**12 V hydraulic power unit for boat trim tabs**

**Who and why**
- Owners and fitters of planing boats with two trim tabs, replacing worn-out units or fitting tabs for the first time.
- The unit lowers, holds and raises each tab from the helm.

**Goals**
- Lower one tab fully (100 mL cylinder) in 8 s or less against 20 bar.
- Line pressure never above 35 bar.
- Tabs hold position with the power off.
- Everything works with 10 V at the plug.

**It must fit**
- Two single-acting, spring-return cylinders, each on one 1/4 in (6.35 mm) tube.
- The existing momentary helm switch: a four-way plug, 5.7 mm pitch, with positive lines for down, up, port and starboard. Separate ground to a 1/4 in stud. The boat's fuse is 20 A.
- Our wall bracket: two facing upright grooves, 103 mm across, 4 mm wide at the top and 1.4 mm wide 71 mm lower.
- Transmission fluid, enough for both cylinders with as much again left in the unit.

**Limits**
- 175 mm long, 115 mm wide, 215 mm high, with tube fittings.
- 3.0 kg dry.
- Runs of up to 10 s at a time.
- Damp, salty space by the transom: splashes, no submersion.
- Slamming: 10 g down, 3 g up on the rebound.

**Service**
- Oil level readable without tools; topping up needs only a screwdriver.
- Failed electrical parts can be changed without opening the oil circuit.

**Business**
- 5,000 a year.
- Works cost 120 dollars or less.
- We are a marine accessory maker with CNC machining, sheet metal work and assembly. Regular suppliers cover castings, forgings, pressings, powder metal, plastics, rubber, springs, windings, heat treatment, plating and catalogue parts.

---

### What 20 bar and a 20 A fuse leave

A 100 mL cylinder in 8 s needs 0.75 L/min at 20 bar. The lines may see 35 bar, so the relief valve is set at 25 bar, with 22 to 28 bar allowed.

The fuse sets the upper limit. I take a 3,200 rpm reversible motor giving 0.25 N m at 16 A. Two valve coils at 1.7 A bring the total to 19.4 A.

A gear pump suits this thin oil and runs both ways. Twelve teeth of module 1, 5 mm wide on 13 mm centres, displace 2π × 5 × (7.5² − 6.5² − 2.95²/12) = 417 mm³ a turn, or 1.3 L/min before slip. Torque at 25 bar is 2.5 × 417 / 2π = 166 N mm, which leaves a third of the motor's torque for friction.

Gears 7 mm wide would draw about 16 × 7/5 = 22 A, more than the fuse's rating.

### Stacking motor, pump and oil on one bracket

| Option | At the brief's limits | Result |
|---|---|---|
| Motor and pump lying above the tank | 191.5 mm high | chosen |
| Motor upright on the pump, on the tank's lid | 82 + 36 + 18 + 74 + 2.4 = 212 mm | 3 mm left for leads and the cover's fixing |
| Pump hanging in the tank | displaces 0.17 L; valves need their own block above | more parts, and pump work opens the tank |
| One motor and pump per tab | about 3.7 kg, 32 A | over 3.0 kg, and overloads the fuse |
| Valves pointing sideways | 2 × 65 = 130 mm | over 115 mm |
| Valves one behind the other | 156 + 29 = 185 mm | over 175 mm |
| Extra dump valves for raising | two more valves and coils | loses on the cost aim |

So one motor and pump serve both tabs through two valves, and the motor reverses to raise them. The valves lean 25° either side of vertical. Their 29 mm cans then clear each other by 2.6 mm at the rims; at 20° they would overlap.

### Oil that stays above the strainer

The tank takes the bracket's 71 mm height and holds 0.52 L, about 50 mm deep. Lowering both tabs draws 0.2 L and drops the surface about 19 mm. The strainer near the floor and the end of the relief hose, 20 mm above the floor, both stay covered. A strip in the front wall is thinned to 1.8 mm, and its shoulders mark low and full.

### Valves to hold without power and open at 10 V

Each valve is a steel plunger with a rubber face on a brass lip, 1.6 mm inside and 2 mm outside. Cylinder pressure passes along the plunger's grooves and pushes it shut, so holding needs no current.

The spring presses with about 8.7 N. Over the lip's mean diameter of 1.8 mm, that resists 34 bar from the pump; over the outer edge, 28 bar. A heavier spring would be harder to lift. Opening against 25 bar in the cylinder takes 2.5 × 3.14 + 8.7 = 17 N. I estimate 19 N of pull from a warm coil at 10 V.

The stroke is 0.75 mm. A skirt on the plunger lands on the seat's collar and limits the lip's bite into the rubber to 0.2 mm.

The coil slides over a closed brass tube, so it can be changed dry. Its copper weighs about 37 g. Ten seconds at 20 W heats that by 200 / (37 × 0.385) = 14 K.

### End of stroke, both ways

With the tab down, a 5 mm ball lifts from its 3 mm seat. Its spring gives 17.4 N, and 17.4 / 7.07 = 2.5 N/mm², or 25 bar. The oil returns through the hollow adjuster.

With the tab home and the pump still reversing, a second ball opens at about 0.2 bar of suction and lets the oil circulate.

### Closing the pump against 25 bar

The O-ring's groove is 35 mm across, so at most, with the relief valve at 28 bar, 2.8 × 962 = 2,700 N pushes plate and body apart. The ring lies 6.5 mm off centre, so the nearer pair of M4 screws takes about 880 N each. A lip seal guards the motor. The room behind it drains to the suction side and never sees pump pressure.

### Materials and processes at 5,000 a year

| Pieces | Material | Process and what it asks |
|---|---|---|
| Tank, deck, strap, faceplate, hex retainer | PA6-GF30 | injection moulding; one straight draw each keeps tools simple for the cost aim |
| Cover | polycarbonate | injection moulding; draft, polished cavity |
| Pump body, bearing plate | aluminium 6061-T6 | turned from bar, then milled and drilled; anodised with fits masked |
| Gears | sintered steel | pressed, hardened, ground; one level |
| Drive shaft; idler shaft | 42CrMo4; 100Cr6 | turned, hardened, ground |
| Relief adjuster, valve seats, stems | brass C360 | turned |
| Pickup tube | brass C360 | sawn from tube and threaded |
| Plungers, stops | stainless 430, magnetic | turned |
| Cans, flux washers | steel DC01, zinc plated | drawn; stamped |
| Bobbins, coil jackets | PA6-GF30 | moulded; the jacket over the wound bobbin |
| Gasket | nitrile | die cut |
| Filler plug, grommets, plunger seals | nitrile | rubber moulding |
| Relief spring; valve and make-up springs | spring steel; stainless 304 | coiled |
| Windings | copper | wound on the bobbins, varnished |

A die-cast pump body would still need every pocket, bore and thread machined. The bar needs no die, which serves the cost aim.

Bought: motor, bushes, lip seal, O-rings, balls, dowels, screws, strainer, hose, sealing lock nut, G1/8 tube connectors, plug and ground lug.

### Building it dry, then closing the tank

1. Press bushes, idler shaft, dowels, seats and lip seal into body and plate. Fit the gears and join the two.
2. Fit relief parts, valves, faceplate and connectors, then motor and pickup.
3. Lower this unit through the deck's grommets onto its cradles and peg. Strap it down; add strainer and hose.
4. Screw deck and gasket to the tank. The coils follow, because their cans overhang the front screws.
5. Fit the filler plug, tie in the wiring, then fit the cover with its one screw.

### Check against the brief

| Target | Verdict |
|---|---|
| One tab down in 8 s | to be tested; estimated 5.0 s, and 6.7 s at the widest gear clearance |
| 35 bar at most | missed for a held tab: the relief valve limits the pump to about 25 bar, but nothing relieves a line behind its shut valve when a wave loads the tab. Each line needs its own rubber-seated relief valve to the tank, opening above the pump's 28 bar and keeping the line under 35; it takes room and money, and a tab will yield to harder waves |
| Holds with power off | to be tested with the line relief valves in place, since they can leak too |
| Works at 10 V | missed at the extremes: 19 N of pull against 17 N is thin, and a line near 35 bar needs 3.5 × 3.14 + 8.7 = 19.7 N, so the lip must shrink; at 10/12 of the speed, with 0.44 L/min of slip at the widest gear clearance, a tab takes 6 / (1.11 − 0.44) = 9 s, so that clearance must shrink, as the fuse has no room for a faster motor. Then to be tested |
| Tubes, helm plug, ground stud, bracket | met: 6.35 mm tube connectors, four ways at 5.7 mm pitch, 1/4 in lug, flanges 103 mm across and 4 to 1.4 mm thick over 71 mm |
| 20 A fuse | to be tested; 19.4 A at 12 V with both valves open leaves 0.6 A, and the coils draw more while the battery is charging; the motor's starting surge has to be set against the fuse's melting time |
| Oil for both cylinders and as much again | met, 0.52 L against 0.4 L |
| 175 × 115 × 215 mm | met, 156 × 103 × 191.5 mm |
| 3.0 kg dry | met, 2.7 kg |
| 10 s runs | the coils rise 14 K a run, but their temperature limit and the heat of repeated runs have to be worked out; motor to be tested |
| Splashes, salt air | to be tested |
| Slamming | 10 g down to be tested; 3 g up missed, since on the rebound only the wedged flanges hold the unit down. A catch must lock the tank into the bracket and release for motor changes; its form has to be worked out |
| Level and topping up | topping up met, one screw frees the cover; reading the level through 1.8 mm of filled nylon to be tested |
| Electrical parts changed dry | met for the coils; for the motor the unit is lifted off its bracket, so the tubes need slack |
| 120 dollars | not costed; one pump, straight-draw moulds and bar stock serve it, while the line relief valves, bracket catch and coil cut-outs add to it |

The trade-offs I accept:
- Pump output depends on 0.015 to 0.045 mm of gear end clearance, so pocket depth must hold within 0.01 mm.
- The parallel-thread ports won't take an owner's 1/8 in taper fittings.

Two I don't accept. With the relief valve at the top of its band, 28 bar, a shut valve has no margin over its lip's outer edge, and the other tab may creep down. A lip 1.8 mm outside would resist 8.7 / 2.54 = 3.4 N/mm², or 34 bar; its bore and flow have to be worked out.

The other: the coils have no thermal cut-out and rely on the momentary switch. If it sticks, 20 W heats the copper by 20 / (37 × 0.385) = 1.4 K a second and the fuse holds, so each winding needs a cut-out in series; its trip temperature and its room in the coil have to be worked out.

The model that follows doesn't yet have the line relief valves, the bracket catch or the coil cut-outs. All three hold up its release, as do the smaller lip and the lowering time at 10 V.

design.py (build123d, millimetres) builds the pieces and their assembly, and ends with product, the parts list, where each made piece names the folder of its shop programs. Its other words: bodies: what moves as one, the first standing still; joins: how the copies of a body hold; joints: a tree, each at 0 in the pose drawn; after: joints that move first; stops: copies that meet at the end of a range; couples: gears, screws, belts and cables; springs: their two ends; order: each copy with the way it comes from, and how far; show: about six seconds of the product at work; stands: false if it is held, hung or bolted down; mounted: what a wall, door or bench holds; along: threaded on before the wire is fixed; yearly: how many are made in a year; spec: the ratings, loads, sizes and flows of such a product; harnesses: wires and cables with their ends, holds and runs, cut to length; fills: oil, gas, sand, potting or vacuum in a vessel, not drawn; tolerances: datums, sizes and fits that matter, by piece. Part 1 of 2:

FILE: design.py
"""Trim tab hydraulic power unit, 12 V: a reversible gear pump and two solenoid valves on their oil tank."""
from math import acos, cos, degrees, pi, radians, sin, sqrt, tan

from build123d import *


# Reservoir; the wire channel is at the rear (-x), the outlets at the front (+x)
DRAFT, WALL = 1, 3
TANK_H, TANK_REAR, TANK_FRONT, TANK_HALF, TANK_R, TANK_DRAFT = 71, -70.5, 68, 46.5, 9, 1.5
RIM_H, RIM_OUT, RIM_WALL = 6, 1.5, 1.5
CHANNEL_APEX, CHANNEL_R, CHANNEL_MOUTH_R, NOTCH_MOUTH_R = -55.5, 6, 8, 1.5
FLANGE_HALF, FLANGE_T, FLANGE_DRAFT, CAP_L, CAP_T = 51.5, 4, 0.6, 26, 2.5
LEDGE_Z, GASKET_T, GASKET_GAP, GASKET_W, PAD_W, ROOM_DRAFT = 67.6, 2, 1.6, 3, 3.4, 0.6  # the ledge carries the gasket's whole width
SIGHT_WALL, SIGHT_STEPS = 1.8, [(47, 22), (57, 15), (63, 8)]  # (top, width) of a thin strip in the front, whose shoulders mark low and full
TANK_BOSS_D, TANK_PILOT_DEPTH, BOSS_CORE_D = 9.4, 20, 6
BOSS_D, PILOT_D, PILOT_DEPTH, CLEAR_D = 7.6, 2.8, 14, 4  # for ST3.5 screws
# Deck
DECK_END, DECK_HALF, DECK_R, DECK_TOP, PLAY = 67, 45.5, 8, 82, 0.3
DECK_FOOT = LEDGE_Z + GASKET_GAP
DECK_LEAD_IN, COVER_LEAD_IN = 0.7, 1.3  # chamfers that centre the cover
SCREW_X, SCREW_Y, POCKET_W = 44.5, 40.5, 12
FILLER_AT, FILLER_D, FILLER_BORE, FILLER_TOP = (57.5, -37.8), 12.5, 9.5, 106
BUNG_H, EAR_L, EAR_W, EAR_T = 4, 14, 8, 2.5  # the filler plug's head and pull tab
SADDLE_XS, SADDLE_HALF, SADDLE_T = (-45, 0), 22, 2.6
STUB_X, STUB_D = -10, 4  # what is left of the sprue
# Cover
COVER_Z, COVER_TOP, COVER_T, COVER_DRAFT, COVER_EDGE_R, CROWN_R = 79, 191.5, 2.4, 1.3, 7.5, 750
WELL_D, WELL_Z, COVER_HOLE = 14, COVER_TOP - 3.5, 4.8  # the cover screw's well
RIB_XS, RIB_W, RIB_SEAT = (-33, 33), 1.5, 1.6  # ribs that land on the deck under a hand
# Strap and the place of motor and pump
AXIS_Z, JOINT_X, MOTOR_D = 122, 27, 66
STRAP_W, STRAP_T, STRAP_FOOT, STRAP_Y, STRAP_GAP, LEG_SPLAY = 14, 2.4, 108, 40, 0.5, 3
CREST, TAB_L, TAB_W, TAB_T, TAB_LIFT = AXIS_Z + MOTOR_D / 2, 26, 8, 3.5, 1.5
GUSSET_T, GUSSET_TOP, GRIP_L, GRIP_Y = 2.4, AXIS_Z + 8, 31, -38.5
PEG_Z, PEG_D, PEG_L, PEG_POST_D = 30.5, 6, 4, 9.4  # carries the pump, and keeps it from sliding and turning under the strap
POST_D, POST_TOP, POST_PILOT, POST_PILOT_DEPTH = 8.8, WELL_Z - COVER_T, 3.4, 18

# Pump, with z along the drive shaft from the joint face and y up
PUMP_D, FLAT, BODY_L, PLATE_L, BREAK = 64, 29.5, 36, 18, 0.5
TEETH, MODULE, CENTRES, TIP_D, ROOT_D, GEAR_W, BACKLASH = 12, 1, 13, 15, 10.5, 5, 0.1  # 0.42 mL a turn
SHAFT_D, RUN_FIT, GEAR_FIT, IDLER_FIT, SEAT_FIT = 6, 0.03, 0.02, 0.03, 0.04
GEAR_BORE_D, GEAR_DEPTH, GEAR_LEAD_IN = TIP_D + 0.1, GEAR_W + 0.03, 0.3  # the tips stay clear with the shaft hard over in its bushes
MESH = (CENTRES / 2, 0)
BUSH_D, BUSH_L, BUSH_SINK, BUSH_DEPTH, IDLER_L, IDLER_DEPTH = 8, 6, 0.3, 11.6, 14, 15  # stepped mandrels press them to depth
BUSH_BORE, DRIVE_D = 6.02, 5.985  # the middle of the pressed bush's band, and of f7
VENT_D, VENT_DEPTH, VENT_Z = 2, 19, -7.2  # the hollow drive shaft drains the blind bush pocket, so no pressure pushes it endwise
CORD, GLAND, FACE_RING_ID, GROOVE_W = 1.5, 1.15, 32, 2.2
DOWEL_D, DOWEL_L, DOWEL_DEPTH, DOWELS = 4, 12, 6.2, [(0, 25), (-10, -23)]
DOWEL_SLIPS = (4.02, 4.08)  # the first hole locates; the second takes up the scatter of their spacing
PUMP_SCREWS = [(x, y) for x in (-21, 21) for y in (-15, 15)]
TIE_SCREWS = [(-27, 0), (27, 0)]
M4, M4_PITCH, M4_CORE, M4_CLEAR, M4_THREAD, M4_DRILL, HEAD_BORE, HEAD_DEPTH = 4, 0.7, 3.3, 4.5, 11, 13, 8, 6
SEAL_D, SEAL_W, SEAL_Z, DRAIN_ROOM_D, DRAIN_ROOM_Z, DRAIN_D, DRAIN_AT = 16, 7, -8, 14, -7, 1.5, (4.6, -3.9)
SPIGOT_D, SPIGOT_H, TANG_D, TANG_T, TANG_L, TANG_END = 24, 2, 4.8, 2.5, 5.5, -21
RECESS_Z = SPIGOT_H + 0.5 - PLATE_L
VALVE_TILT, VALVE_Z, GALLERY_D, GALLERY_DEPTH, LINK_D, OUTLET_D, OUTLET_DEPTH = 25, 17, 3, FLAT + 1, 2.5, 3.3, 19
REAM_STOCK, REAM_RUNOUT = 0.2, 0.6
OUTLET_R = 10.4
OUTLET_AT = (OUTLET_R * sin(radians(VALVE_TILT)), OUTLET_R * cos(radians(VALVE_TILT)))
INLET_AT, INLET_D, PORT_SLOT_W = (11, -11), 4, 4
CHECK_AT = (INLET_AT[0], -INLET_AT[1])
PORT_SLOT = [INLET_AT, (MESH[0], -9.5), MESH, OUTLET_AT, CHECK_AT]
TRAPS, TRAP_DEPTH = [(MESH[0], y) for y in (-3.4, 3.4)], GEAR_DEPTH + 0.6  # recesses that free the oil shut in between meshing teeth
PICKUP_FLAT, PICKUP_Z, PICKUP_D, PICKUP_BORE, PICKUP_THREAD, PICKUP_IN, PICKUP_L = 27.5, -9, 8, 5, 11, 9, 91  # M8 x 1 at both ends
PICKUP_DRILL, SUCTION_DEPTH = PICKUP_THREAD + 2, PICKUP_FLAT + INLET_AT[1] + 1
PORTS, LINKS = [(-12, 14), (12, 14)], [(-12, 16), (12, 16)]
PIPE_D, PIPE_PITCH, PIPE_CORE, PIPE_THREAD, PIPE_DRILL, PIPE_IN = 9.73, 25.4 / 28, 8.8, 8.5, 10.5, 7
FACE_SCREWS, RETAINER_SCREW = [(-12, -14), (12, -14)], (0, PORTS[0][1])
# Relief valve, measured down from the pump's axis; it opens at 25 bar
BALL_D, BALL_BORE, BALL_SEAT, BALL_LIFT = 5, 6, 3.5, 2.5
RELIEF_M, RELIEF_THREAD, RELIEF_DRILL, FINE_PITCH = 8, 10.5, 14, 1  # the thread ends before the adjuster's pin can reach the ball
RELIEF_SPRING = dict(wire=0.7, outer=5, active_coils=6, free_length=13, fitted_length=9.5)
BALL_DROP = BALL_SEAT + sqrt(BALL_D**2 - GALLERY_D**2) / 2
SPRING_DROP = BALL_DROP + sqrt(BALL_D**2 - (RELIEF_SPRING["outer"] - 2 * RELIEF_SPRING["wire"]) ** 2) / 2
ADJUSTER_DROP = SPRING_DROP + RELIEF_SPRING["fitted_length"]
GUIDE_D, GUIDE_L = 3.2, ADJUSTER_DROP - BALL_DROP - BALL_D / 2 - BALL_LIFT
NECK_D, NECK_L, ADJUSTER_L, ADJUSTER_THREAD, CROSS_D, SLOT_W, SLOT_DEPTH = 5.2, 3.6, 40, 17.5, 2, 1.5, 2
ADJUSTER_BORE, ADJUSTER_BORE_L, CROSS_Z = 3.3, ADJUSTER_L - 1.5, NECK_L - 1.4
LOCK_AF, LOCK_H, LOCK_SEAL_D, LOCK_SEAL_T = 13, 7, 11, 2
HOSE_D, HOSE_BORE, HOSE_L, BARB_L, WAIST_D, WAIST_L = 11, 7, 50, 4, 7.3, 4  # returns the oil under its lowest level
HOSE_Z = ADJUSTER_L - BARB_L - WAIST_L
# Make-up valve in the bearing plate; from 0.2 bar of suction it feeds the reversed pump from the pickup
CHECK_SEAT, BYPASS_D, BYPASS_DEPTH, CHECK_POCKET_D = 4.5, 3.5, PICKUP_FLAT + CHECK_AT[1] + 1, 3.5
CHECK_SPRING = dict(wire=0.25, outer=3.2, active_coils=12, free_length=9.7, fitted_length=8.5)
CHECK_Z = BALL_DROP - BALL_SEAT - CHECK_SEAT
CHECK_LIFT = -CHECK_Z - sqrt(BALL_D**2 - PORT_SLOT_W**2) / 2
CHECK_SPRING_Z = CHECK_Z + sqrt(BALL_D**2 - (CHECK_SPRING["outer"] - 2 * CHECK_SPRING["wire"]) ** 2) / 2
CHECK_POCKET = CHECK_SPRING_Z + CHECK_SPRING["fitted_length"]
# Solenoid valve, with z along its axis from the flat on the pump body
STEM_M, CAVITY_THREAD, CAVITY_DEPTH, STEM_RING_ID = 14, 10, 12, 14
SEAT_D, SEAT_L, SEAT_COLLAR_D, SEAT_COLLAR_T, SEAT_H, SEAT_LIP_D, ORIFICE_D = 5, 4, 10, 1.5, 3.5, 2, 1.6
STEM_AF, STEM_HEX_H, STEM_NOSE_L, STEM_RELIEF_D, STEM_RELIEF_L, TUBE_D, TUBE_BORE, TUBE_TOP = 19, 4, 8.5, 12.6, 2, 12, 10, 29
PLUNGER_D, PLUNGER_L, STROKE, BITE, FLUTE_W, FLUTE_DEPTH = 9.9, 29, 0.75, 0.2, 2, 1
SEAT_DEPTH = CAVITY_DEPTH + SEAT_L + 0.2
DISC_D, DISC_T, SPRING_BORE, SPRING_DEPTH = 5, 1.5, 4, 14
CONE_D, SKIRT_BORE, SKIRT_H = 6, 8.3, SEAT_H - SEAT_COLLAR_T - BITE  # the plunger's skirt lands on the seat's collar and limits the lip's bite
PLUNGER_Z = SEAT_COLLAR_T - CAVITY_DEPTH
STOP_Z, STOP_TOP, SOLDER_PLAY, STOP_THREAD, STOP_DRILL = PLUNGER_Z + PLUNGER_L + STROKE, 31, 0.1, 6, 8
VALVE_SPRING = dict(wire=0.6, outer=3.7, active_coils=15, free_length=18.2, fitted_length=SPRING_DEPTH + STROKE)  # holds the seat shut against 34 bar from the pump
CAN_D, CAN_T, CAN_H, CAN_R, CAN_SLOT_W, LEAD_Z = 29, 1.2, 27.5, 2.4, 8.6, 22
LUG_W, LUG_REACH, LEAD_D = 8, 16.3, 5.5
WASHER_D, WASHER_BORE, WASHER_T = 26.4, 12.2, 2.5
BOBBIN_D, BOBBIN_BORE, BARREL_D, CHEEK_T, WINDING_D, CUSHION_CORD, CUSHION_GAP = 26.2, 12.2, 14.2, 1, 24.2, 2, 1.6
BOBBIN_Z = STEM_HEX_H + WASHER_T
BOBBIN_L = STOP_TOP - CUSHION_GAP - BOBBIN_Z
# Motor, faceplate, connectors and plug
MOTOR_L, MOTOR_SHAFT_D, MOTOR_SHAFT_L, LEAD_BOSS_Z, LEAD_BOSS_H = 70, 10, 20, -56, 2
FACE_R, FACE_T, FACE_RIM_H, FACE_RIM_W = 31.5, 2.5, 6, 2
FITTING_AF, FITTING_HEX_H, FITTING_RING_ID, NUT_M, NUT_PITCH, FITTING_END, LINE_D = 14, 6, 10, 11.11, 25.4 / 24, 17, 6.35  # 1/4 in compression, 7/16-24
RETAINER_R, RETAINER_T = 10.5, 4
PLUG_L, PLUG_W, PLUG_PITCH, PLUG_AT = 22, 13, 5.7, (-19, 30)
RING_L, RING_BARREL, RING_AT = 21, 5.8, (50, 26)

UP = (Align.CENTER, Align.CENTER, Align.MIN)
DOWN = (Align.CENTER, Align.CENTER, Align.MAX)
PUMP = Plane.YZ.location * Pos(0, AXIS_Z, JOINT_X)
VALVES = [Pos(0, 0, VALVE_Z) * Rot(0, 0, tilt) * Rot(-90, 0, 0) * Pos(0, 0, FLAT) for tilt in (VALVE_TILT, -VALVE_TILT)]  # port, starboard
RELIEF = Pos(0, 0, VALVE_Z) * Rot(90, 0, 0)
PICKUP = Pos(INLET_AT[0], -PICKUP_FLAT, PICKUP_Z) * Rot(90, 0, 0)
GROMMETS = [(JOINT_X + VALVE_Z, 0), (JOINT_X + PICKUP_Z, INLET_AT[0])]
GROMMET_HOLE = 12
PEG, PEG_FOOT = (JOINT_X + PEG_Z, 0), AXIS_Z - FLAT
DECK_SCREWS = [(x, y) for x in (-SCREW_X, SCREW_X) for y in (-SCREW_Y, SCREW_Y)]
STRAP_SCREWS = [(0, -STRAP_Y), (0, STRAP_Y)]


def slope(height, angle=DRAFT):
    return height * tan(radians(angle))


def above(z):
    return Plane.XY.offset(z)


def below(z):
    return Plane((0, 0, z), x_dir=(1, 0, 0), z_dir=(0, 0, -1))


def half_section(*points):
    """The section of a round piece, from (diameter, z) corners."""
    with BuildSketch(Plane.XZ, mode=Mode.PRIVATE) as section:
        Polygon(*[(d / 2, z) for d, z in points], align=None)
    return section.sketch


def stepped_hole(*steps, point=True):
    """A hole down from z = 0 in (diameter, depth) steps, ending flat or in a 140 degree point."""
    corners, top = [(0, 0)], 0
    for d, depth in steps:
        corners += [(d, -top), (d, -depth)]
        top = depth
    with BuildPart(mode=Mode.PRIVATE) as hole:
        revolve(half_section(*corners, (0, -top - point * slope(d / 2, 20))))
    return hole.part


def reamed(d, depth):
    """The steps of a reamed blind hole: the drill goes a little deeper."""
    return (d, depth), (round(d - REAM_STOCK, 1), depth + REAM_RUNOUT)


def plan(rear, front, half, radius, mouth=CHANNEL_MOUTH_R):
    """The rounded outline of tank, deck and cover, with the 90 degree wire channel in its rear."""
    inset = rear - TANK_REAR
    apex = CHANNEL_APEX + inset * sqrt(2)
    with BuildSketch(mode=Mode.PRIVATE) as outline:
        with Locations(((rear + front) / 2, 0)):
            RectangleRounded(front - rear, 2 * half, radius)
        if mouth:
            Polygon((apex, 0), (apex - 20, 20), (apex - 20, -20), align=None, mode=Mode.SUBTRACT)
            fillet([v for v in outline.vertices() if abs(abs(v.Y) - apex + rear) < 0.01], mouth)
            fillet([v for v in outline.vertices() if abs(v.Y) < 0.01], CHANNEL_R + inset)
    return outline.sketch


def deck_plan(inset=0, mouth=NOTCH_MOUTH_R):
    return plan(TANK_REAR + RIM_WALL + PLAY + inset, DECK_END - inset, DECK_HALF - inset, DECK_R - inset, mouth)


def make_tank_room():
    """The oil space and the rebate that takes the deck"""
    with BuildPart(mode=Mode.PRIVATE) as room:
        with BuildSketch(below(LEDGE_Z)):
            add(deck_plan(GASKET_W - PLAY, CHANNEL_MOUTH_R - WALL))
        extrude(amount=LEDGE_Z - WALL, taper=ROOM_DRAFT)
        fillet(room.edges().group_by(Axis.Z)[0], 1)
        with BuildSketch(above(0)):
            with Locations(*DECK_SCREWS):
                Circle(TANK_BOSS_D / 2 + slope(LEDGE_Z, 0.5))
            with Locations((0, TANK_HALF - WALL), (0, WALL - TANK_HALF)):
                Rectangle(2.4, 8)  # ribs
        extrude(amount=LEDGE_Z, taper=0.5, mode=Mode.SUBTRACT)
        with BuildSketch(below(TANK_H)):
            add(deck_plan(-PLAY))
        extrude(amount=TANK_H - LEDGE_Z, taper=DRAFT)
        with Locations(above(LEDGE_Z)):
            with Locations(*DECK_SCREWS):
                Cone(PILOT_D / 2 - 0.18, PILOT_D / 2, TANK_PILOT_DEPTH, align=DOWN)
            with GridLocations(2 * SCREW_X, 2 * DECK_HALF, 2, 2):
                Box(PAD_W, 4, GASKET_GAP, align=UP, mode=Mode.SUBTRACT)  # pads that limit the gasket's squeeze
    return room.part


def make_reservoir():
    with BuildPart() as tank:
        with BuildSketch(below(TANK_H)):
            add(plan(TANK_REAR, TANK_FRONT, TANK_HALF, TANK_R))
        extrude(amount=TANK_H, taper=TANK_DRAFT)
        fillet(tank.edges().group_by(Axis.Z)[0], 1.5)
        with BuildSketch(below(TANK_H)):
            add(plan(TANK_REAR, TANK_FRONT + RIM_OUT, TANK_HALF + RIM_OUT, TANK_R))
        extrude(amount=RIM_H, taper=TANK_DRAFT)
        for drop in (0, TANK_H):  # flanges, which slide down into the boat's bracket
            lean, taper = slope(drop, TANK_DRAFT), slope(drop, FLANGE_DRAFT)
            with BuildSketch(above(TANK_H - drop)) as flange:
                with Locations((TANK_REAR + lean, FLANGE_HALF - taper)):
                    Rectangle(FLANGE_T - lean - taper, 17 - 2 * taper, align=(Align.MIN, Align.MAX))
                fillet(flange.vertices().group_by(Axis.Y)[-1].sort_by(Axis.X)[0], 0.45 * (FLANGE_T - lean - taper))
        mirror(loft(ruled=True), about=Plane.XZ)
        with BuildSketch(below(TANK_H)):  # caps, which rest on the bracket
            root = TANK_REAR + FLANGE_T / 2
            Polygon((root, TANK_HALF - 4), (root + CAP_L, TANK_HALF - 4), (root + CAP_L, TANK_HALF + 1), (TANK_REAR + FLANGE_T + 1, FLANGE_HALF), (root, FLANGE_HALF), align=None)
            mirror(about=Plane.XZ)
        extrude(amount=CAP_T, taper=FLANGE_DRAFT)
        add(make_tank_room(), mode=Mode.SUBTRACT)
        for top, width in SIGHT_STEPS:
            with BuildSketch():
                with Locations((DECK_END + PLAY - GASKET_W - slope(LEDGE_Z, ROOM_DRAFT) + SIGHT_WALL, 0)):
                    Rectangle(2 * WALL, width, align=(Align.MIN, Align.CENTER))
            extrude(amount=top, taper=ROOM_DRAFT, mode=Mode.SUBTRACT)
        with Locations(*DECK_SCREWS):  # the bosses are cored from below
            Cone(BOSS_CORE_D / 2, BOSS_CORE_D / 2 - 0.4, LEDGE_Z - TANK_PILOT_DEPTH - WALL, align=UP, mode=Mode.SUBTRACT)
    return tank.part


def make_gasket():  # 50 Shore; the tank's rim and pads locate it
    with BuildPart() as gasket:
        with BuildSketch() as ring:
            add(deck_plan(-PLAY))
            add(deck_plan(GASKET_W - PLAY), mode=Mode.SUBTRACT)
            with GridLocations(2 * SCREW_X, 2 * (SCREW_Y + 3), 2, 2):
                SlotCenterToCenter(6, CLEAR_D + 7, rotation=90)
                SlotCenterToCenter(6, CLEAR_D, rotation=90, mode=Mode.SUBTRACT)
            add(deck_plan(-PLAY), mode=Mode.INTERSECT)
        extrude(amount=GASKET_T)
    return gasket.part


def make_deck_room():
    """The hollow under the deck"""
    ceiling = DECK_TOP - WALL
    with BuildPart(mode=Mode.PRIVATE) as room:
        with BuildSketch(above(DECK_FOOT)):
            add(deck_plan(WALL))
        extrude(amount=ceiling - DECK_FOOT, taper=DRAFT)
        fillet(room.edges().group_by(Axis.Z)[-1], 1)
        with BuildSketch(below(ceiling)):
            with GridLocations(2 * SCREW_X, 2 * DECK_HALF, 2, 2):
                RectangleRounded(POCKET_W + 5, 23, 5)
        extrude(amount=ceiling - DECK_FOOT, taper=DRAFT, mode=Mode.SUBTRACT)
        with Locations(above(DECK_FOOT)):
            with Locations(FILLER_AT):
                Cone(FILLER_BORE / 2 + 0.4, FILLER_BORE / 2, FILLER_TOP - DECK_FOOT, align=UP)
            with Locations(*STRAP_SCREWS):
                Cone(2.2, 1.8, STRAP_FOOT - PILOT_DEPTH - WALL - DECK_FOOT, align=UP)
            with Locations(PEG):
                Cone(3.6, 1.2, PEG_FOOT + 1 - DECK_FOOT, align=UP)
            with Locations((STUB_X, 0)):
                Cone(STUB_D / 2, STUB_D / 2 + 0.2, ceiling - DECK_FOOT, align=UP, mode=Mode.SUBTRACT)
    return room.part


def make_deck():
    boss_top = STRAP_FOOT - STRAP_GAP
    with BuildPart() as deck:
        with BuildSketch(above(DECK_TOP)):  # saddles for the motor
            with Locations(*[(x, 0) for x in SADDLE_XS]):
                Rectangle(SADDLE_T, 2 * SADDLE_HALF)
            Rectangle(SADDLE_T, 2 * STRAP_Y)
        extrude(amount=13, taper=DRAFT)
        with Locations(PUMP):
            Cylinder(MOTOR_D / 2, 200, mode=Mode.SUBTRACT)
        with BuildSketch(above(DECK_FOOT)):
            add(deck_plan())
        extrude(amount=DECK_TOP - DECK_FOOT, taper=DRAFT)
        chamfer(deck.faces().filter_by(Plane.XY).sort_by(Axis.Z)[1].outer_wire().edges(), DECK_LEAD_IN)
        with BuildSketch(below(DECK_TOP)):  # screw pockets
            with GridLocations(2 * SCREW_X, 2 * DECK_HALF, 2, 2):
                RectangleRounded(POCKET_W, 18, 2.5)
        extrude(amount=DECK_TOP - DECK_FOOT - WALL, taper=DRAFT, mode=Mode.SUBTRACT)
        with Locations(above(DECK_TOP)):
            with Locations(FILLER_AT):  # filler stack
                Cone(FILLER_D / 2 + 0.4, FILLER_D / 2, FILLER_TOP - DECK_TOP, align=UP)
            with Locations(*STRAP_SCREWS):  # bosses for the strap
                Cone(BOSS_D / 2 + 0.5, BOSS_D / 2, boss_top - DECK_TOP, align=UP)
            with Locations(PEG):
                Cone(PEG_POST_D / 2 + 0.2, PEG_POST_D / 2, PEG_FOOT - DECK_TOP, align=UP)
            with Locations((*PEG, PEG_FOOT - DECK_TOP)):
                Cone((PEG_D - PLAY) / 2, PEG_D / 2 - PLAY, PEG_L, align=UP)
            with Locations(*GROMMETS):
                Hole(GROMMET_HOLE / 2)
            with Locations(*DECK_SCREWS):
                Hole(CLEAR_D / 2)
        with Locations(*[(x, y, boss_top) for x, y in STRAP_SCREWS]):
            Cone(PILOT_D / 2 - 0.1, PILOT_D / 2, PILOT_DEPTH, align=DOWN, mode=Mode.SUBTRACT)
        add(make_deck_room(), mode=Mode.SUBTRACT)
    return deck.part


def make_hood(wall):
    """The cover's crowned form, or with a wall the room inside it."""
    with BuildPart(mode=Mode.PRIVATE) as hood:
        with BuildSketch(above(COVER_Z)):
            add(deck_plan(wall - COVER_T - 0.2, mouth=None))
        extrude(amount=COVER_TOP - COVER_Z + 1, taper=COVER_DRAFT)
        with Locations((0, 0, COVER_TOP - CROWN_R)):
            Sphere(CROWN_R - wall, rotation=(90, 0, 0), mode=Mode.INTERSECT)
        fillet(hood.faces().sort_by(Axis.Z)[-1].edges(), COVER_EDGE_R - wall)
        with Locations(above(WELL_Z - wall)):
            Cone(WELL_D / 2 + wall / 2, WELL_D / 2 + wall / 2 + 6, 10, align=UP, mode=Mode.SUBTRACT)
    return hood.part


def arch(radius, foot, splay=0):
    """A round-headed outline about the pump's axis, down to the height foot."""
    drop = AXIS_Z - foot
    with BuildSketch(mode=Mode.PRIVATE) as outline:
        with BuildLine():
            head = CenterArc((0, 0), radius, splay, 180 - 2 * splay)
            half = radius / cos(radians(splay)) + slope(drop, splay)
            Polyline(head @ 1, (-half, -drop), (half, -drop), head @ 0)
        make_face()
    return outline.sketch


def make_cover_room():
    with BuildPart(mode=Mode.PRIVATE) as room:
        add(make_hood(COVER_T))
        with BuildSketch(above(DECK_TOP + PLAY)):
            with Locations(*[(x, y) for x in RIB_XS for y in (-DECK_HALF, DECK_HALF)]):
                Rectangle(RIB_W, 2 * RIB_SEAT)
        extrude(amount=COVER_TOP - DECK_TOP, taper=-0.6, mode=Mode.SUBTRACT)
    return room.part


def make_cover():
    with BuildPart() as cover:
        add(make_hood(0))
        add(make_cover_room(), mode=Mode.SUBTRACT)
        chamfer(cover.faces().sort_by(Axis.Z)[0].inner_wires()[0].edges(), COVER_LEAD_IN)
        with BuildSketch(Plane(PUMP)):  # opening for the faceplate
            add(arch(FACE_R + 0.5, COVER_Z - 1, LEG_SPLAY))
        extrude(amount=50, mode=Mode.SUBTRACT)
        with Locations(above(WELL_Z)):
            Hole(COVER_HOLE / 2, COVER_T)
    return cover.part


def make_strap():
    with BuildPart() as strap:
        with BuildSketch(Plane(PUMP).offset(-JOINT_X)):
            add(arch(MOTOR_D / 2 + STRAP_T, STRAP_FOOT, LEG_SPLAY))
        extrude(amount=STRAP_W, both=True)
        with Locations((0, 0, STRAP_FOOT)):
            Box(2 * STRAP_W, 100, WALL, align=UP)
        for z, half in ((STRAP_FOOT, STRAP_Y + 4), (GUSSET_TOP, MOTOR_D / 2)):  # gussets
            with BuildSketch(above(z)):
                with Locations((STRAP_W / 2, 0)):
                    Rectangle(2 * (GUSSET_T - slope(z - STRAP_FOOT)), 2 * half)
        mirror(loft(ruled=True), about=Plane.YZ)
        with BuildSketch(above(STRAP_FOOT)):
            RectangleRounded(STRAP_W, 2 * STRAP_Y + 8.6, 1.5)
        extrude(amount=60, taper=DRAFT, mode=Mode.INTERSECT)
        with Locations((0, 0, CREST)):
            Cone(POST_D / 2 + 0.8, POST_D / 2, POST_TOP - CREST, align=UP)
        for root, reach, y, z in ((0, TAB_L, 0, CREST + TAB_LIFT), (STRAP_W / 2 - 2, GRIP_L, GRIP_Y, STRAP_FOOT)):  # tabs for the cable ties, which their toes keep on
            with BuildSketch(above(z)):
                with Locations((-reach, y)):
                    Rectangle(reach - root, TAB_W, align=(Align.MIN, Align.CENTER))
            extrude(amount=TAB_T, taper=DRAFT)
            with Locations((1 - reach, y, z)):
                Box(2, TAB_W, TAB_LIFT - PLAY, align=DOWN)
        with BuildSketch(Plane(PUMP).offset(-JOINT_X)):
            add(arch(MOTOR_D / 2, STRAP_FOOT, LEG_SPLAY))
        extrude(amount=STRAP_W, both=True, mode=Mode.SUBTRACT)
        with Locations((0, 0, POST_TOP)):
            Cone(POST_PILOT / 2 - 0.17, POST_PILOT / 2, POST_PILOT_DEPTH, align=DOWN, mode=Mode.SUBTRACT)
        with Locations((0, 0, POST_TOP - POST_PILOT_DEPTH)):
            Cone(2.8, 2.4, 20, align=DOWN, mode=Mode.SUBTRACT)
        with Locations(*[(x, y, STRAP_FOOT + WALL) for x, y in STRAP_SCREWS]):
            Hole(CLEAR_D / 2)
    return strap.part


def make_faceplate():
    with BuildPart() as plate:
        with BuildSketch():
            add(arch(FACE_R, DECK_TOP + 0.5, LEG_SPLAY))
        extrude(amount=FACE_RIM_H, taper=DRAFT)
        with BuildSketch(below(FACE_RIM_H)):
            add(arch(FACE_R - FACE_RIM_W, DECK_TOP + 0.5 + FACE_RIM_W, LEG_SPLAY), rotation=180)
        extrude(amount=FACE_RIM_H - FACE_T, taper=DRAFT, mode=Mode.SUBTRACT)
        with Locations(*PORTS):
            Hole(FITTING_AF / 2 + 1.5)  # clears the hexagon's corners
        with Locations(*FACE_SCREWS, RETAINER_SCREW):
            Hole(M4_CLEAR / 2)
    return plate.part


def make_hex_retainer():  # twelve-point holes take the hexagons every 30 degrees
    with BuildPart() as retainer:
        with BuildSketch():
            SlotCenterToCenter(PORTS[1][0] - PORTS[0][0], 2 * RETAINER_R)
        extrude(amount=RETAINER_T, taper=DRAFT)
        with BuildSketch():
            with Locations(*[(x, 0) for x, y in PORTS]):
                for turn in (0, 30):
                    RegularPolygon(FITTING_AF / 2 + 0.25, 6, major_radius=False, rotation=turn)
            Circle(M4_CLEAR / 2 + 0.1)
        extrude(amount=RETAINER_T, taper=DRAFT, mode=Mode.SUBTRACT)
    return retainer.part


def make_filler_plug():  # a hollow rubber bung with a bead, a vent and a pull tab
    with BuildPart() as plug:
        with BuildSketch():
            SlotCenterPoint((-EAR_L / 2, 0), (0, 0), EAR_W)
            Circle(FILLER_BORE / 2, mode=Mode.SUBTRACT)
        extrude(amount=EAR_T)
        revolve(half_section((FILLER_BORE - 0.7, -8), (FILLER_BORE + 0.6, -5.5), (FILLER_BORE + 0.2, -4.5), (FILLER_BORE + 0.3, 0), (FILLER_D, 0), (FILLER_D - 0.2, BUNG_H - 1),
                             (FILLER_D - 2, BUNG_H), (1.5, BUNG_H), (1.5, BUNG_H - 2), (FILLER_BORE - 3.2, BUNG_H - 2), (FILLER_BORE - 2.8, -8)))
    return plug.part


def make_grommet():  # seals the pickup and the relief valve's tail in the deck
    waist, bore = GROMMET_HOLE + 0.3, PICKUP_D - 0.4
    with BuildPart() as grommet:
        revolve(half_section((bore, -WALL - 2), (waist - 1, -WALL - 2), (waist + 1, -WALL), (waist, -WALL), (waist, 0), (16, 0), (16, 2), (bore + 1.4, 2), (bore, 0)))
    return grommet.part


def make_pump_body():
    m4 = stepped_hole((M4, M4_THREAD), (M4_CORE, M4_DRILL))
    with BuildPart() as body:
        Cylinder(PUMP_D / 2, BODY_L, align=UP)
        chamfer(body.edges().filter_by(GeomType.CIRCLE), BREAK)
        with Locations(*VALVES, RELIEF * Pos(0, 0, FLAT)):
            Box(30, 2 * BODY_L, 5, align=UP, mode=Mode.SUBTRACT)
        with BuildSketch():  # gear pockets, with the inlet below the mesh and the outlet above it
            with Locations((0, 0), (CENTRES, 0)):
                Circle(GEAR_BORE_D / 2)
            for start, end in zip(PORT_SLOT, PORT_SLOT[1:]):
                SlotCenterPoint((Vector(start) + Vector(end)) / 2, end, PORT_SLOT_W)
        extrude(amount=GEAR_DEPTH, mode=Mode.SUBTRACT)
        with BuildSketch():  # O-ring groove
            with Locations(MESH):
                Circle(FACE_RING_ID / 2 + CORD)
                Circle(FACE_RING_ID / 2 + CORD - GROOVE_W, mode=Mode.SUBTRACT)
        extrude(amount=GLAND, mode=Mode.SUBTRACT)
        for places, hole in (([(0, 0)], stepped_hole(*reamed(BUSH_D, BUSH_DEPTH), point=False)), ([(CENTRES, 0)], stepped_hole(*reamed(SHAFT_D, IDLER_DEPTH))),
                             (DOWELS, stepped_hole(*reamed(DOWEL_D, DOWEL_DEPTH))), (PUMP_SCREWS, m4), ([OUTLET_AT], stepped_hole((OUTLET_D, OUTLET_DEPTH))),
                             ([CHECK_AT], stepped_hole((CHECK_POCKET_D, CHECK_POCKET), point=False)), (TRAPS, stepped_hole((PORT_SLOT_W, TRAP_DEPTH), point=False))):
            with Locations(*places):
                add(hole, rotation=(180, 0, 0), mode=Mode.SUBTRACT)
        with Locations(*VALVES):  # valve cavities M14 x 1; their galleries meet the relief valve's in a Y
            add(stepped_hole((STEM_RING_ID + 2 * CORD, GLAND), (STEM_M, CAVITY_THREAD), (STEM_M - FINE_PITCH, CAVITY_DEPTH),
                             *reamed(SEAT_D, SEAT_DEPTH), (GALLERY_D, GALLERY_DEPTH)), mode=Mode.SUBTRACT)
        with Locations(RELIEF * Pos(0, 0, FLAT)):  # relief valve M8 x 1
            add(stepped_hole((RELIEF_M, RELIEF_THREAD), (RELIEF_M - FINE_PITCH, RELIEF_DRILL), (BALL_BORE, FLAT - BALL_SEAT), (GALLERY_D, GALLERY_DEPTH)), mode=Mode.SUBTRACT)
        with Locations(RELIEF * Pos(0, PEG_Z - VALVE_Z, FLAT)):  # takes the deck's peg
            add(stepped_hole((PEG_D, PEG_L + 1)), mode=Mode.SUBTRACT)
        with Locations(above(BODY_L)):
            with Locations(*PORTS):  # outlets G1/8
                add(stepped_hole((PIPE_D, PIPE_THREAD), (PIPE_CORE, PIPE_DRILL), point=False), mode=Mode.SUBTRACT)
            with Locations(*LINKS):  # from each outlet to its valve's cavity
                add(stepped_hole((LINK_D, BODY_L - VALVE_Z)), mode=Mode.SUBTRACT)
            with Locations(*FACE_SCREWS, RETAINER_SCREW):
                add(m4, mode=Mode.SUBTRACT)
    return body.part


def make_bearing_plate():
    with BuildPart() as plate:
        Cylinder(PUMP_D / 2, PLATE_L, align=DOWN)
        revolve(half_section((0, 0), (BUSH_D, 0), (BUSH_D, DRAIN_ROOM_Z), (DRAIN_ROOM_D, DRAIN_ROOM_Z), (DRAIN_ROOM_D, SEAL_Z), (SEAL_D, SEAL_Z),
                             (SEAL_D, RECESS_Z), (SPIGOT_D, RECESS_Z), (SPIGOT_D, -PLATE_L), (0, -PLATE_L)), mode=Mode.SUBTRACT)
        mouths = {(PUMP_D, 0), (PUMP_D, -PLATE_L), (SPIGOT_D, -PLATE_L), (SEAL_D, RECESS_Z), (BUSH_D, DRAIN_ROOM_Z)}
        chamfer([e for e in plate.edges().filter_by(GeomType.CIRCLE) if (round(2 * e.radius, 2), round(e.arc_center.Z, 2)) in mouths], BREAK)
        with Locations(PICKUP):
            Box(PUMP_D, 2 * PLATE_L, 5, align=UP, mode=Mode.SUBTRACT)
            add(stepped_hole((PICKUP_D, PICKUP_THREAD), (PICKUP_D - FINE_PITCH, PICKUP_DRILL), (PICKUP_BORE, SUCTION_DEPTH)), mode=Mode.SUBTRACT)
            add(stepped_hole((BYPASS_D, BYPASS_DEPTH)), mode=Mode.SUBTRACT)
        with Locations(CHECK_AT):  # the make-up ball's chamber and seat
            add(stepped_hole((BALL_BORE, CHECK_SEAT), (GALLERY_D, -PICKUP_Z)), mode=Mode.SUBTRACT)
        with Locations(INLET_AT):
            add(stepped_hole((INLET_D, -PICKUP_Z)), mode=Mode.SUBTRACT)
        with Locations(DRAIN_AT):  # drains the lip seal and the hollow shaft to the inlet
            Hole(DRAIN_D / 2, -SEAL_Z)
        for at, slip in zip(DOWELS, DOWEL_SLIPS):
            with Locations(at):
                add(stepped_hole((slip, DOWEL_DEPTH), reamed(DOWEL_D, DOWEL_DEPTH)[1]), mode=Mode.SUBTRACT)
        with Locations(below(-PLATE_L)):
            with Locations(*PUMP_SCREWS):
                CounterBoreHole(M4_CLEAR / 2, HEAD_BORE / 2, HEAD_DEPTH)
            with Locations(*TIE_SCREWS):
                add(stepped_hole((M4, M4_THREAD), (M4_CORE, M4_DRILL)), mode=Mode.SUBTRACT)
    return plate.part


def gear_outline(tip=TIP_D):
    """Twelve involute teeth, 20 degrees, shifted out so that the pair meshes without undercut."""
    base = MODULE * TEETH / 2 * cos(radians(20))
    involute = lambda r: tan(acos(base / r)) - acos(base / r)
    half = lambda r: degrees(pi / 2 / TEETH - BACKLASH / 2 / CENTRES + involute(CENTRES / 2) - involute(r))
    at = lambda r, angle: Vector(r, 0).rotate(Axis.Z, angle)
    radii = [base + (tip / 2 - base) * (k / 5) ** 1.5 for k in range(6)]
    step = 360 / TEETH
    with BuildSketch(mode=Mode.PRIVATE) as outline:
        with BuildLine():
            for a in (k * step for k in range(TEETH)):
                for side in (-1, 1):
                    Line(at(ROOT_D / 2, a + side * half(base)), at(base, a + side * half(base)))
                    Spline(*[at(r, a + side * half(r)) for r in radii])
                ThreePointArc(*[at(tip / 2, a + side * half(tip / 2)) for side in (-1, 0, 1)])
                ThreePointArc(*[at(ROOT_D / 2, a + b) for b in (half(base), step / 2, step - half(base))])
        make_face()
        fillet([v for v in outline.vertices() if Vector(v).length < ROOT_D / 2 + 0.01], 0.25)
    return outline.sketch


def make_gear():
    with BuildPart() as gear:
        with BuildSketch():
            add(gear_outline())
            Circle(SHAFT_D / 2, mode=Mode.SUBTRACT)
        extrude(amount=GEAR_W)
        chamfer([e for e in gear.edges().filter_by(GeomType.CIRCLE) if e.is_closed], GEAR_LEAD_IN)
    return gear.part


JOURNAL_D, TIGHT_D, IDLER_SEAT_D, SHAFT_END = SHAFT_D - RUN_FIT, SHAFT_D + GEAR_FIT, SHAFT_D + IDLER_FIT, BUSH_DEPTH - 0.6
DRIVE_SHAFT = [(TANG_D - 0.6, TANG_END), (TANG_D, TANG_END + 0.3), (TANG_D, TANG_END + TANG_L + 0.5), (DRIVE_D, TANG_END + TANG_L + 2), (DRIVE_D, 0.2), (TIGHT_D, 0.4),
               (TIGHT_D, GEAR_W - 0.4), (DRIVE_D, GEAR_W - 0.2), (DRIVE_D, SHAFT_END - BREAK), (DRIVE_D - 2 * BREAK, SHAFT_END)]
IDLER_SHAFT = [(JOURNAL_D - 0.8, 0), (JOURNAL_D, 0.4), (JOURNAL_D, GEAR_W), (IDLER_SEAT_D, GEAR_W + 0.2), (IDLER_SEAT_D, IDLER_L - 1), (SHAFT_D - 0.6, IDLER_L)]
ADJUSTER = [(GUIDE_D - 0.6, -GUIDE_L), (GUIDE_D, 0.3 - GUIDE_L), (GUIDE_D, 0), (NECK_D, 0), (NECK_D, NECK_L), (RELIEF_M - 1.4, NECK_L), (RELIEF_M, NECK_L + 0.7),
            (RELIEF_M, HOSE_Z), (WAIST_D, HOSE_Z), (WAIST_D, ADJUSTER_L - BARB_L), (RELIEF_M, ADJUSTER_L - BARB_L), (RELIEF_M, ADJUSTER_L - BARB_L + 1), (HOSE_BORE - 0.5, ADJUSTER_L)]
SEAT = [(SEAT_D - 0.4, -SEAT_L), (SEAT_D + SEAT_FIT, 0.6 - SEAT_L), (SEAT_D + SEAT_FIT, 0), (SEAT_COLLAR_D, 0), (SEAT_COLLAR_D, SEAT_COLLAR_T), (CONE_D, SEAT_COLLAR_T), (SEAT_LIP_D, SEAT_H)]
STEM_NOSE = [(STEM_RELIEF_D, -STEM_NOSE_L), (STEM_M, 0.7 - STEM_NOSE_L), (STEM_M, -STEM_RELIEF_L), (STEM_RELIEF_D, -STEM_RELIEF_L), (STEM_RELIEF_D, 0)]
STEM_TUBE = [(TUBE_D, STEM_HEX_H), (TUBE_D, TUBE_TOP - 0.2), (TUBE_D - 0.4, TUBE_TOP)]
STOP = [(TUBE_BORE - SOLDER_PLAY - 0.6, STOP_Z), (TUBE_BORE - SOLDER_PLAY, STOP_Z + 0.3), (TUBE_BORE - SOLDER_PLAY, TUBE_TOP), (TUBE_D, TUBE_TOP), (TUBE_D, STOP_TOP - BREAK), (TUBE_D - 2 * BREAK, STOP_TOP)]
PLUNGER = [(PLUNGER_D - 0.4, 0), (PLUNGER_D, 0.2), (PLUNGER_D, PLUNGER_L - 0.3), (PLUNGER_D - 0.6, PLUNGER_L)]


def make_drive_shaft():
    with BuildPart() as shaft:
        revolve(half_section((0, TANG_END), *DRIVE_SHAFT, (0, SHAFT_END)))
        with Locations(above(TANG_END)), GridLocations(1, TANG_T + SHAFT_D, 1, 2):
            Box(SHAFT_D, SHAFT_D, TANG_L, align=UP, mode=Mode.SUBTRACT)
        with Locations(above(SHAFT_END)):
            add(stepped_hole((VENT_D, VENT_DEPTH)), mode=Mode.SUBTRACT)
        with Locations((0, 0, VENT_Z)):
            Cylinder(DRAIN_D / 2, 2 * SHAFT_D, rotation=(0, 90, 0), mode=Mode.SUBTRACT)
    return shaft.part


def make_idler_shaft():
    with BuildPart() as shaft:
        revolve(half_section((0, 0), *IDLER_SHAFT, (0, IDLER_L)))
    return shaft.part


def make_relief_adjuster():  # its pin guides the spring and stops the ball; oil returns through its bore
    with BuildPart() as adjuster:
        revolve(half_section((0, -GUIDE_L), *ADJUSTER, (0, ADJUSTER_L)))
        with Locations(above(ADJUSTER_L)):
            add(stepped_hole((ADJUSTER_BORE, ADJUSTER_BORE_L)), mode=Mode.SUBTRACT)
            Box(2 * RELIEF_M, SLOT_W, SLOT_DEPTH, align=DOWN, mode=Mode.SUBTRACT)
        with Locations((0, 0, CROSS_Z)):
            Cylinder(CROSS_D / 2, RELIEF_M, rotation=(90, 0, 0), mode=Mode.SUBTRACT)
    return adjuster.part


def make_spring(wire, outer, fitted_length, **_):
    with BuildPart() as spring:
        Cylinder(outer / 2, fitted_length, align=UP)
        Hole(outer / 2 - wire)
    return spring.part


def make_relief_spring():
    return make_spring(**RELIEF_SPRING)


def make_check_spring():
    return make_spring(**CHECK_SPRING)


def make_valve_spring():
    return make_spring(**VALVE_SPRING)


def make_pickup_tube():
    with BuildPart() as tube:
        Cylinder(PICKUP_D / 2, PICKUP_L, align=UP)
        chamfer(tube.edges().filter_by(GeomType.CIRCLE), BREAK)
        Hole(PICKUP_BORE / 2)
    return tube.part


def make_valve_seat():
    with BuildPart() as seat:
        revolve(half_section((ORIFICE_D, -SEAT_L), *SEAT, (ORIFICE_D, SEAT_H)))
        with Locations(below(-SEAT_L)):
            add(stepped_hole((LINK_D, SEAT_L + SEAT_COLLAR_T)), mode=Mode.SUBTRACT)
    return seat.part


def make_valve_stem():  # a short port thread, whose six turns are stronger than the hollow neck
    with BuildPart() as stem:
        revolve(half_section((0, -STEM_NOSE_L), *STEM_NOSE, *STEM_TUBE, (0, TUBE_TOP)))
        with BuildSketch():
            RegularPolygon(STEM_AF / 2, 6, major_radius=False)
        extrude(amount=STEM_HEX_H)
        Hole(TUBE_BORE / 2)
    return stem.part


def make_valve_stop():
    with BuildPart() as stop:
        revolve(half_section((0, STOP_Z), *STOP, (0, STOP_TOP)))
        with Locations(above(STOP_TOP)):
            add(stepped_hole((M4, STOP_THREAD), (M4_CORE, STOP_DRILL)), mode=Mode.SUBTRACT)
    return stop.part


def make_plunger():
    with BuildPart() as plunger:
        revolve(half_section((0, SKIRT_H + DISC_T), (DISC_D, SKIRT_H + DISC_T), (DISC_D, SKIRT_H), (SKIRT_BORE, SKIRT_H), (SKIRT_BORE, 0), *PLUNGER, (0, PLUNGER_L)))
        with Locations(above(PLUNGER_L)):
            Hole(SPRING_BORE / 2, SPRING_DEPTH)
        with GridLocations(1, PLUNGER_D, 1, 2):  # grooves that let the oil behind it and through the skirt
            Box(FLUTE_W, 2 * FLUTE_DEPTH, PLUNGER_L, align=UP, mode=Mode.SUBTRACT)
    return plunger.part


def make_plunger_seal():
    with BuildPart() as seal:
        Cylinder(DISC_D / 2, DISC_T, align=UP)
    return seal.part


def make_winding(outer=WINDING_D):
    lean = slope((outer - BARREL_D) / 2)
    with BuildPart(mode=Mode.PRIVATE) as winding:
        revolve(half_section((BARREL_D, CHEEK_T), (outer, CHEEK_T - lean), (outer, BOBBIN_L - CHEEK_T + lean), (BARREL_D, BOBBIN_L - CHEEK_T)))
    return winding.part


def make_bobbin():
    mouth = BOBBIN_BORE + slope(BOBBIN_L, 0.6)
    with BuildPart() as bobbin:
        revolve(half_section((mouth, 0), (BOBBIN_D, 0), (BOBBIN_D, BOBBIN_L), (mouth, BOBBIN_L), (BOBBIN_BORE, BOBBIN_L / 2)))
        add(make_winding(BOBBIN_D + 1), mode=Mode.SUBTRACT)
    return bobbin.part


def make_flux_washer():
    with BuildPart() as washer:
        Cylinder(WASHER_D / 2, WASHER_T, align=UP)
        Hole(WASHER_BORE / 2)
    return washer.part


def make_cup(wall):
    """The can's outer form, or with a wall the room inside it."""
    with BuildPart(mode=Mode.PRIVATE) as cup:
        with Locations(above(-CAN_H)):
            Cylinder(CAN_D / 2 - wall, CAN_H - wall, align=UP)
        fillet(cup.edges().sort_by(Axis.Z)[-1], CAN_R + CAN_T - wall)
    return cup.part


def make_lug(width):
    """A round-topped bar from the valve's axis to the rear, which runs down from the leads at z = 0."""
    with BuildPart(mode=Mode.PRIVATE) as lug:
        with BuildSketch(Plane.XZ):
            SlotCenterPoint((0, -CAN_H / 2), (0, 0), width)
        extrude(amount=-CAN_D)
    return lug.part


def make_coil_can():  # its slot is open to the rim and slides over the coil's lug
    with BuildPart() as can:
        add(make_cup(0))
        add(make_cup(CAN_T), mode=Mode.SUBTRACT)
        Hole(M4_CLEAR / 2)
        with Locations(above(LEAD_Z - STOP_TOP - CAN_T)):
            add(make_lug(CAN_SLOT_W), mode=Mode.SUBTRACT)
    return can.part


def make_coil_jacket():  # moulded over the winding between the bobbin's cheeks; its lug buries the joints and anchors the leads
    with BuildPart() as jacket:
        with Locations(above(LEAD_Z - BOBBIN_Z)):
            add(make_lug(LUG_W))
        Cylinder(BOBBIN_D / 2, BOBBIN_L, align=UP)
        add(make_winding(2 * LUG_REACH), mode=Mode.INTERSECT)
        Hole(WINDING_D / 2)
        with Locations((0, LUG_REACH, LEAD_Z - BOBBIN_Z)):  # the room of the sleeved leads
            Cylinder(LEAD_D / 2, LUG_REACH, rotation=(90, 0, 0), mode=Mode.SUBTRACT)
    return jacket.part


# Bought parts
def make_motor():
    with BuildPart() as motor:
        Cylinder(MOTOR_D / 2, MOTOR_L, align=DOWN)
        fillet(motor.edges().sort_by(Axis.Z)[0], 2)
        Cylinder((SPIGOT_D - RUN_FIT) / 2, SPIGOT_H, align=UP)
        with Locations(above(-MOTOR_L)):
            Cylinder(10, 4, align=DOWN)  # rear bearing
        with Locations((0, MOTOR_D / 2, LEAD_BOSS_Z)):
            Box(7, 2 * LEAD_BOSS_H, 15)  # grommet of the leads
        with Locations(*TIE_SCREWS):
            Hole(M4_CLEAR / 2)
        with Locations(above(SPIGOT_H)):
            Hole((MOTOR_SHAFT_D + 0.06) / 2, MOTOR_SHAFT_L + 0.1)
    return motor.part


def make_motor_shaft():
    with BuildPart() as shaft:
        Cylinder(MOTOR_SHAFT_D / 2, MOTOR_SHAFT_L, align=DOWN)
        Box(MOTOR_SHAFT_D, TANG_T + 0.1, TANG_L, align=DOWN, mode=Mode.SUBTRACT)
    return shaft.part


def make_shaft_seal():
    with BuildPart() as seal:
        revolve(half_section((15.3, 0), (SEAL_D, 0.7), (SEAL_D, 6.3), (15.3, SEAL_W), (13.2, SEAL_W), (13.2, 2), (10.2, 2), (9.5, 3), (11.6, 4.4), (11, 6.2), (9.2, 6.6), (SHAFT_D - 0.4, 5), (8.9, 2), (9.1, 0)))
    return seal.part


def make_bush():
    with BuildPart() as bush:
        Cylinder(BUSH_D / 2, BUSH_L, align=UP)
        Hole(BUSH_BORE / 2)
        chamfer(bush.edges().filter_by(GeomType.CIRCLE), 0.2)
    return bush.part


def make_dowel():  # ISO 8734
    with BuildPart() as dowel:
        Cylinder((DOWEL_D + 0.01) / 2, DOWEL_L, align=UP)  # m6
        chamfer(dowel.edges().filter_by(GeomType.CIRCLE), 0.4)
    return dowel.part


def make_o_ring(bore, cord=CORD):
    with BuildPart() as ring:
        Torus((bore + cord) / 2, cord / 2)
    return ring.part


def make_ball():
    with BuildPart() as ball:
        Sphere(BALL_D / 2)
    return ball.part


def make_lock_nut():  # a sealing nut for hydraulic adjusters
    with BuildPart() as nut:
        with BuildSketch():
            RegularPolygon(LOCK_AF / 2, 6, major_radius=False)
            Circle(RELIEF_M / 2, mode=Mode.SUBTRACT)
        extrude(amount=LOCK_H)
        Cylinder(LOCK_SEAL_D / 2, LOCK_SEAL_T, align=UP, mode=Mode.SUBTRACT)
    return nut.part


def make_lock_nut_seal():  # presses into the adjuster's thread and on the pump body's flat
    bore, bead = RELIEF_M - 0.6, -0.4
    with BuildPart() as seal:
        revolve(half_section((bore, 0.4), (RELIEF_M + 0.8, bead), (LOCK_SEAL_D - 0.6, bead), (LOCK_SEAL_D, 0.4), (LOCK_SEAL_D, LOCK_SEAL_T), (bore, LOCK_SEAL_T)))
    return seal.part


def make_return_hose():
    with BuildPart() as hose:
        Cylinder(HOSE_D / 2, HOSE_L, align=UP)
        Hole(HOSE_BORE / 2)
    return hose.part


def make_strainer():
    with BuildPart() as strainer:
        revolve(half_section((PICKUP_D, -PICKUP_IN), (11, -PICKUP_IN), (11, 0), (20, 0), (20, 7), (0, 7), (0, 6), (17, 6), (17, 1.5), (PICKUP_BORE, 1.5), (PICKUP_BORE, 0), (PICKUP_D, 0)))
        with Locations(above(2)), PolarLocations(9, 6):
            Box(4, 7, 3.5, align=UP, mode=Mode.SUBTRACT)
    return strainer.part


def make_connector():  # G1/8 to 1/4 in tube, with a groove for the O-ring under its hexagon
    with BuildPart() as connector:
        with BuildSketch():
            RegularPolygon(FITTING_AF / 2, 6, major_radius=False, rotation=30)
            Circle(3, mode=Mode.SUBTRACT)
        extrude(amount=FITTING_HEX_H)
        Cylinder(FITTING_RING_ID / 2 + CORD, GLAND, align=UP, mode=Mode.SUBTRACT)
        revolve(half_section((4.8, -PIPE_IN), (PIPE_D - 1.2, -PIPE_IN), (PIPE_D, 0.6 - PIPE_IN), (PIPE_D, -0.6), (PIPE_D - 1.2, 0), (PIPE_D - 1.2, GLAND), (NUT_M, FITTING_HEX_H),
                             (NUT_M, FITTING_END), (8, FITTING_END), (LINE_D + 0.1, FITTING_END - 2), (LINE_D + 0.1, FITTING_END - 7), (4.8, FITTING_END - 7)))
    return connector.part


def make_ferrule():
    with BuildPart() as ferrule:
        revolve(half_section((LINE_D, -2), (LINE_D + 0.1, -2), (8, 0), (8.4, 1), (8, 2), (LINE_D + 0.1, 4), (LINE_D, 4)))
    return ferrule.part

def make_tube_nut():
    with BuildPart() as nut:
        with BuildSketch(above(-6)):
            RegularPolygon(12.7 / 2, 6, major_radius=False)
        extrude(amount=11)
        revolve(half_section((NUT_M, -6), (12.4, -6), (15.4, -5), (15.4, 4), (12.4, 5), (LINE_D + 0.1, 5), (LINE_D + 0.1, 4), (8, 2), (NUT_M, 2)), mode=Mode.INTERSECT)
    return nut.part


def make_harness_plug():
    with BuildPart() as plug:
        Box(PLUG_L, PLUG_W, PLUG_W, align=UP)
        with Locations((0, 0, PLUG_W)):
            Box(12, 4, 2, align=UP)  # latch
        with Locations(Plane.YZ.offset(PLUG_L / 2).shift_origin((PLUG_L / 2, 0, PLUG_W / 2))), GridLocations(PLUG_PITCH, PLUG_PITCH, 2, 2):
            Box(4, 4, 10, align=DOWN, mode=Mode.SUBTRACT)
    return plug.part


def make_ground_terminal():
    with BuildPart() as terminal:
        Cylinder(6, 0.8, align=UP)
        Box(RING_L / 2, 4, 0.8, align=(Align.MAX, Align.CENTER, Align.MIN))
        Hole(3.2)
        with Locations((-RING_L, 0, RING_BARREL / 2 + 0.1)):
            Cylinder(RING_BARREL / 2, RING_L / 2 + 1, rotation=(0, 90, 0), align=UP)
    return terminal.part


def make_socket_screw(length):  # ISO 4762 M4
    with BuildPart() as screw:
        revolve(half_section((0, -length), (3.1, -length), (M4, 0.5 - length), (M4, 0), (7, 0), (7, 3.6), (6.3, 4), (0, 4)))
        with BuildSketch(below(4)):
            RegularPolygon(1.5, 6, major_radius=False)
        extrude(amount=2.2, mode=Mode.SUBTRACT)
    return screw.part


def make_pan_screw(d, length, head_d, head_h, tapping=False):
    tip_d, tip_l = (0.2 * d, 0.8 * d) if tapping else (d - 0.9, 0.5)
    with BuildPart() as screw:
        Cylinder(head_d / 2, head_h, align=UP)
        fillet(screw.edges().sort_by(Axis.Z)[-1], 0.6 * head_h)
        revolve(half_section((0, -length), (tip_d, -length), (d, tip_l - length), (d, 0), (0, 0)))
        with BuildSketch(below(head_h)):  # cross recess
            Rectangle(d, d / 4)
            Rectangle(d / 4, d)
        extrude(amount=0.6 * head_h, mode=Mode.SUBTRACT)
    return screw.part


valves = [PUMP * v for v in VALVES]
relief, pickup, motor = PUMP * RELIEF, PUMP * PICKUP, PUMP * Pos(0, 0, -PLATE_L)
outlets, check = [PUMP * Pos(x, y, BODY_L) for x, y in PORTS], PUMP * Pos(*CHECK_AT)

if __name__ == "__main__":
    gear, bush = make_gear(), make_bush()
    deck_screw, face_screw = make_pan_screw(3.5, 16, 6.6, 2.9, tapping=True), make_pan_screw(M4, 12, 8, 3.1)
    gear_z = (GEAR_DEPTH - GEAR_W) / 2
    assembly = Compound(children=[
        Location() * make_reservoir(),  # Reservoir-1
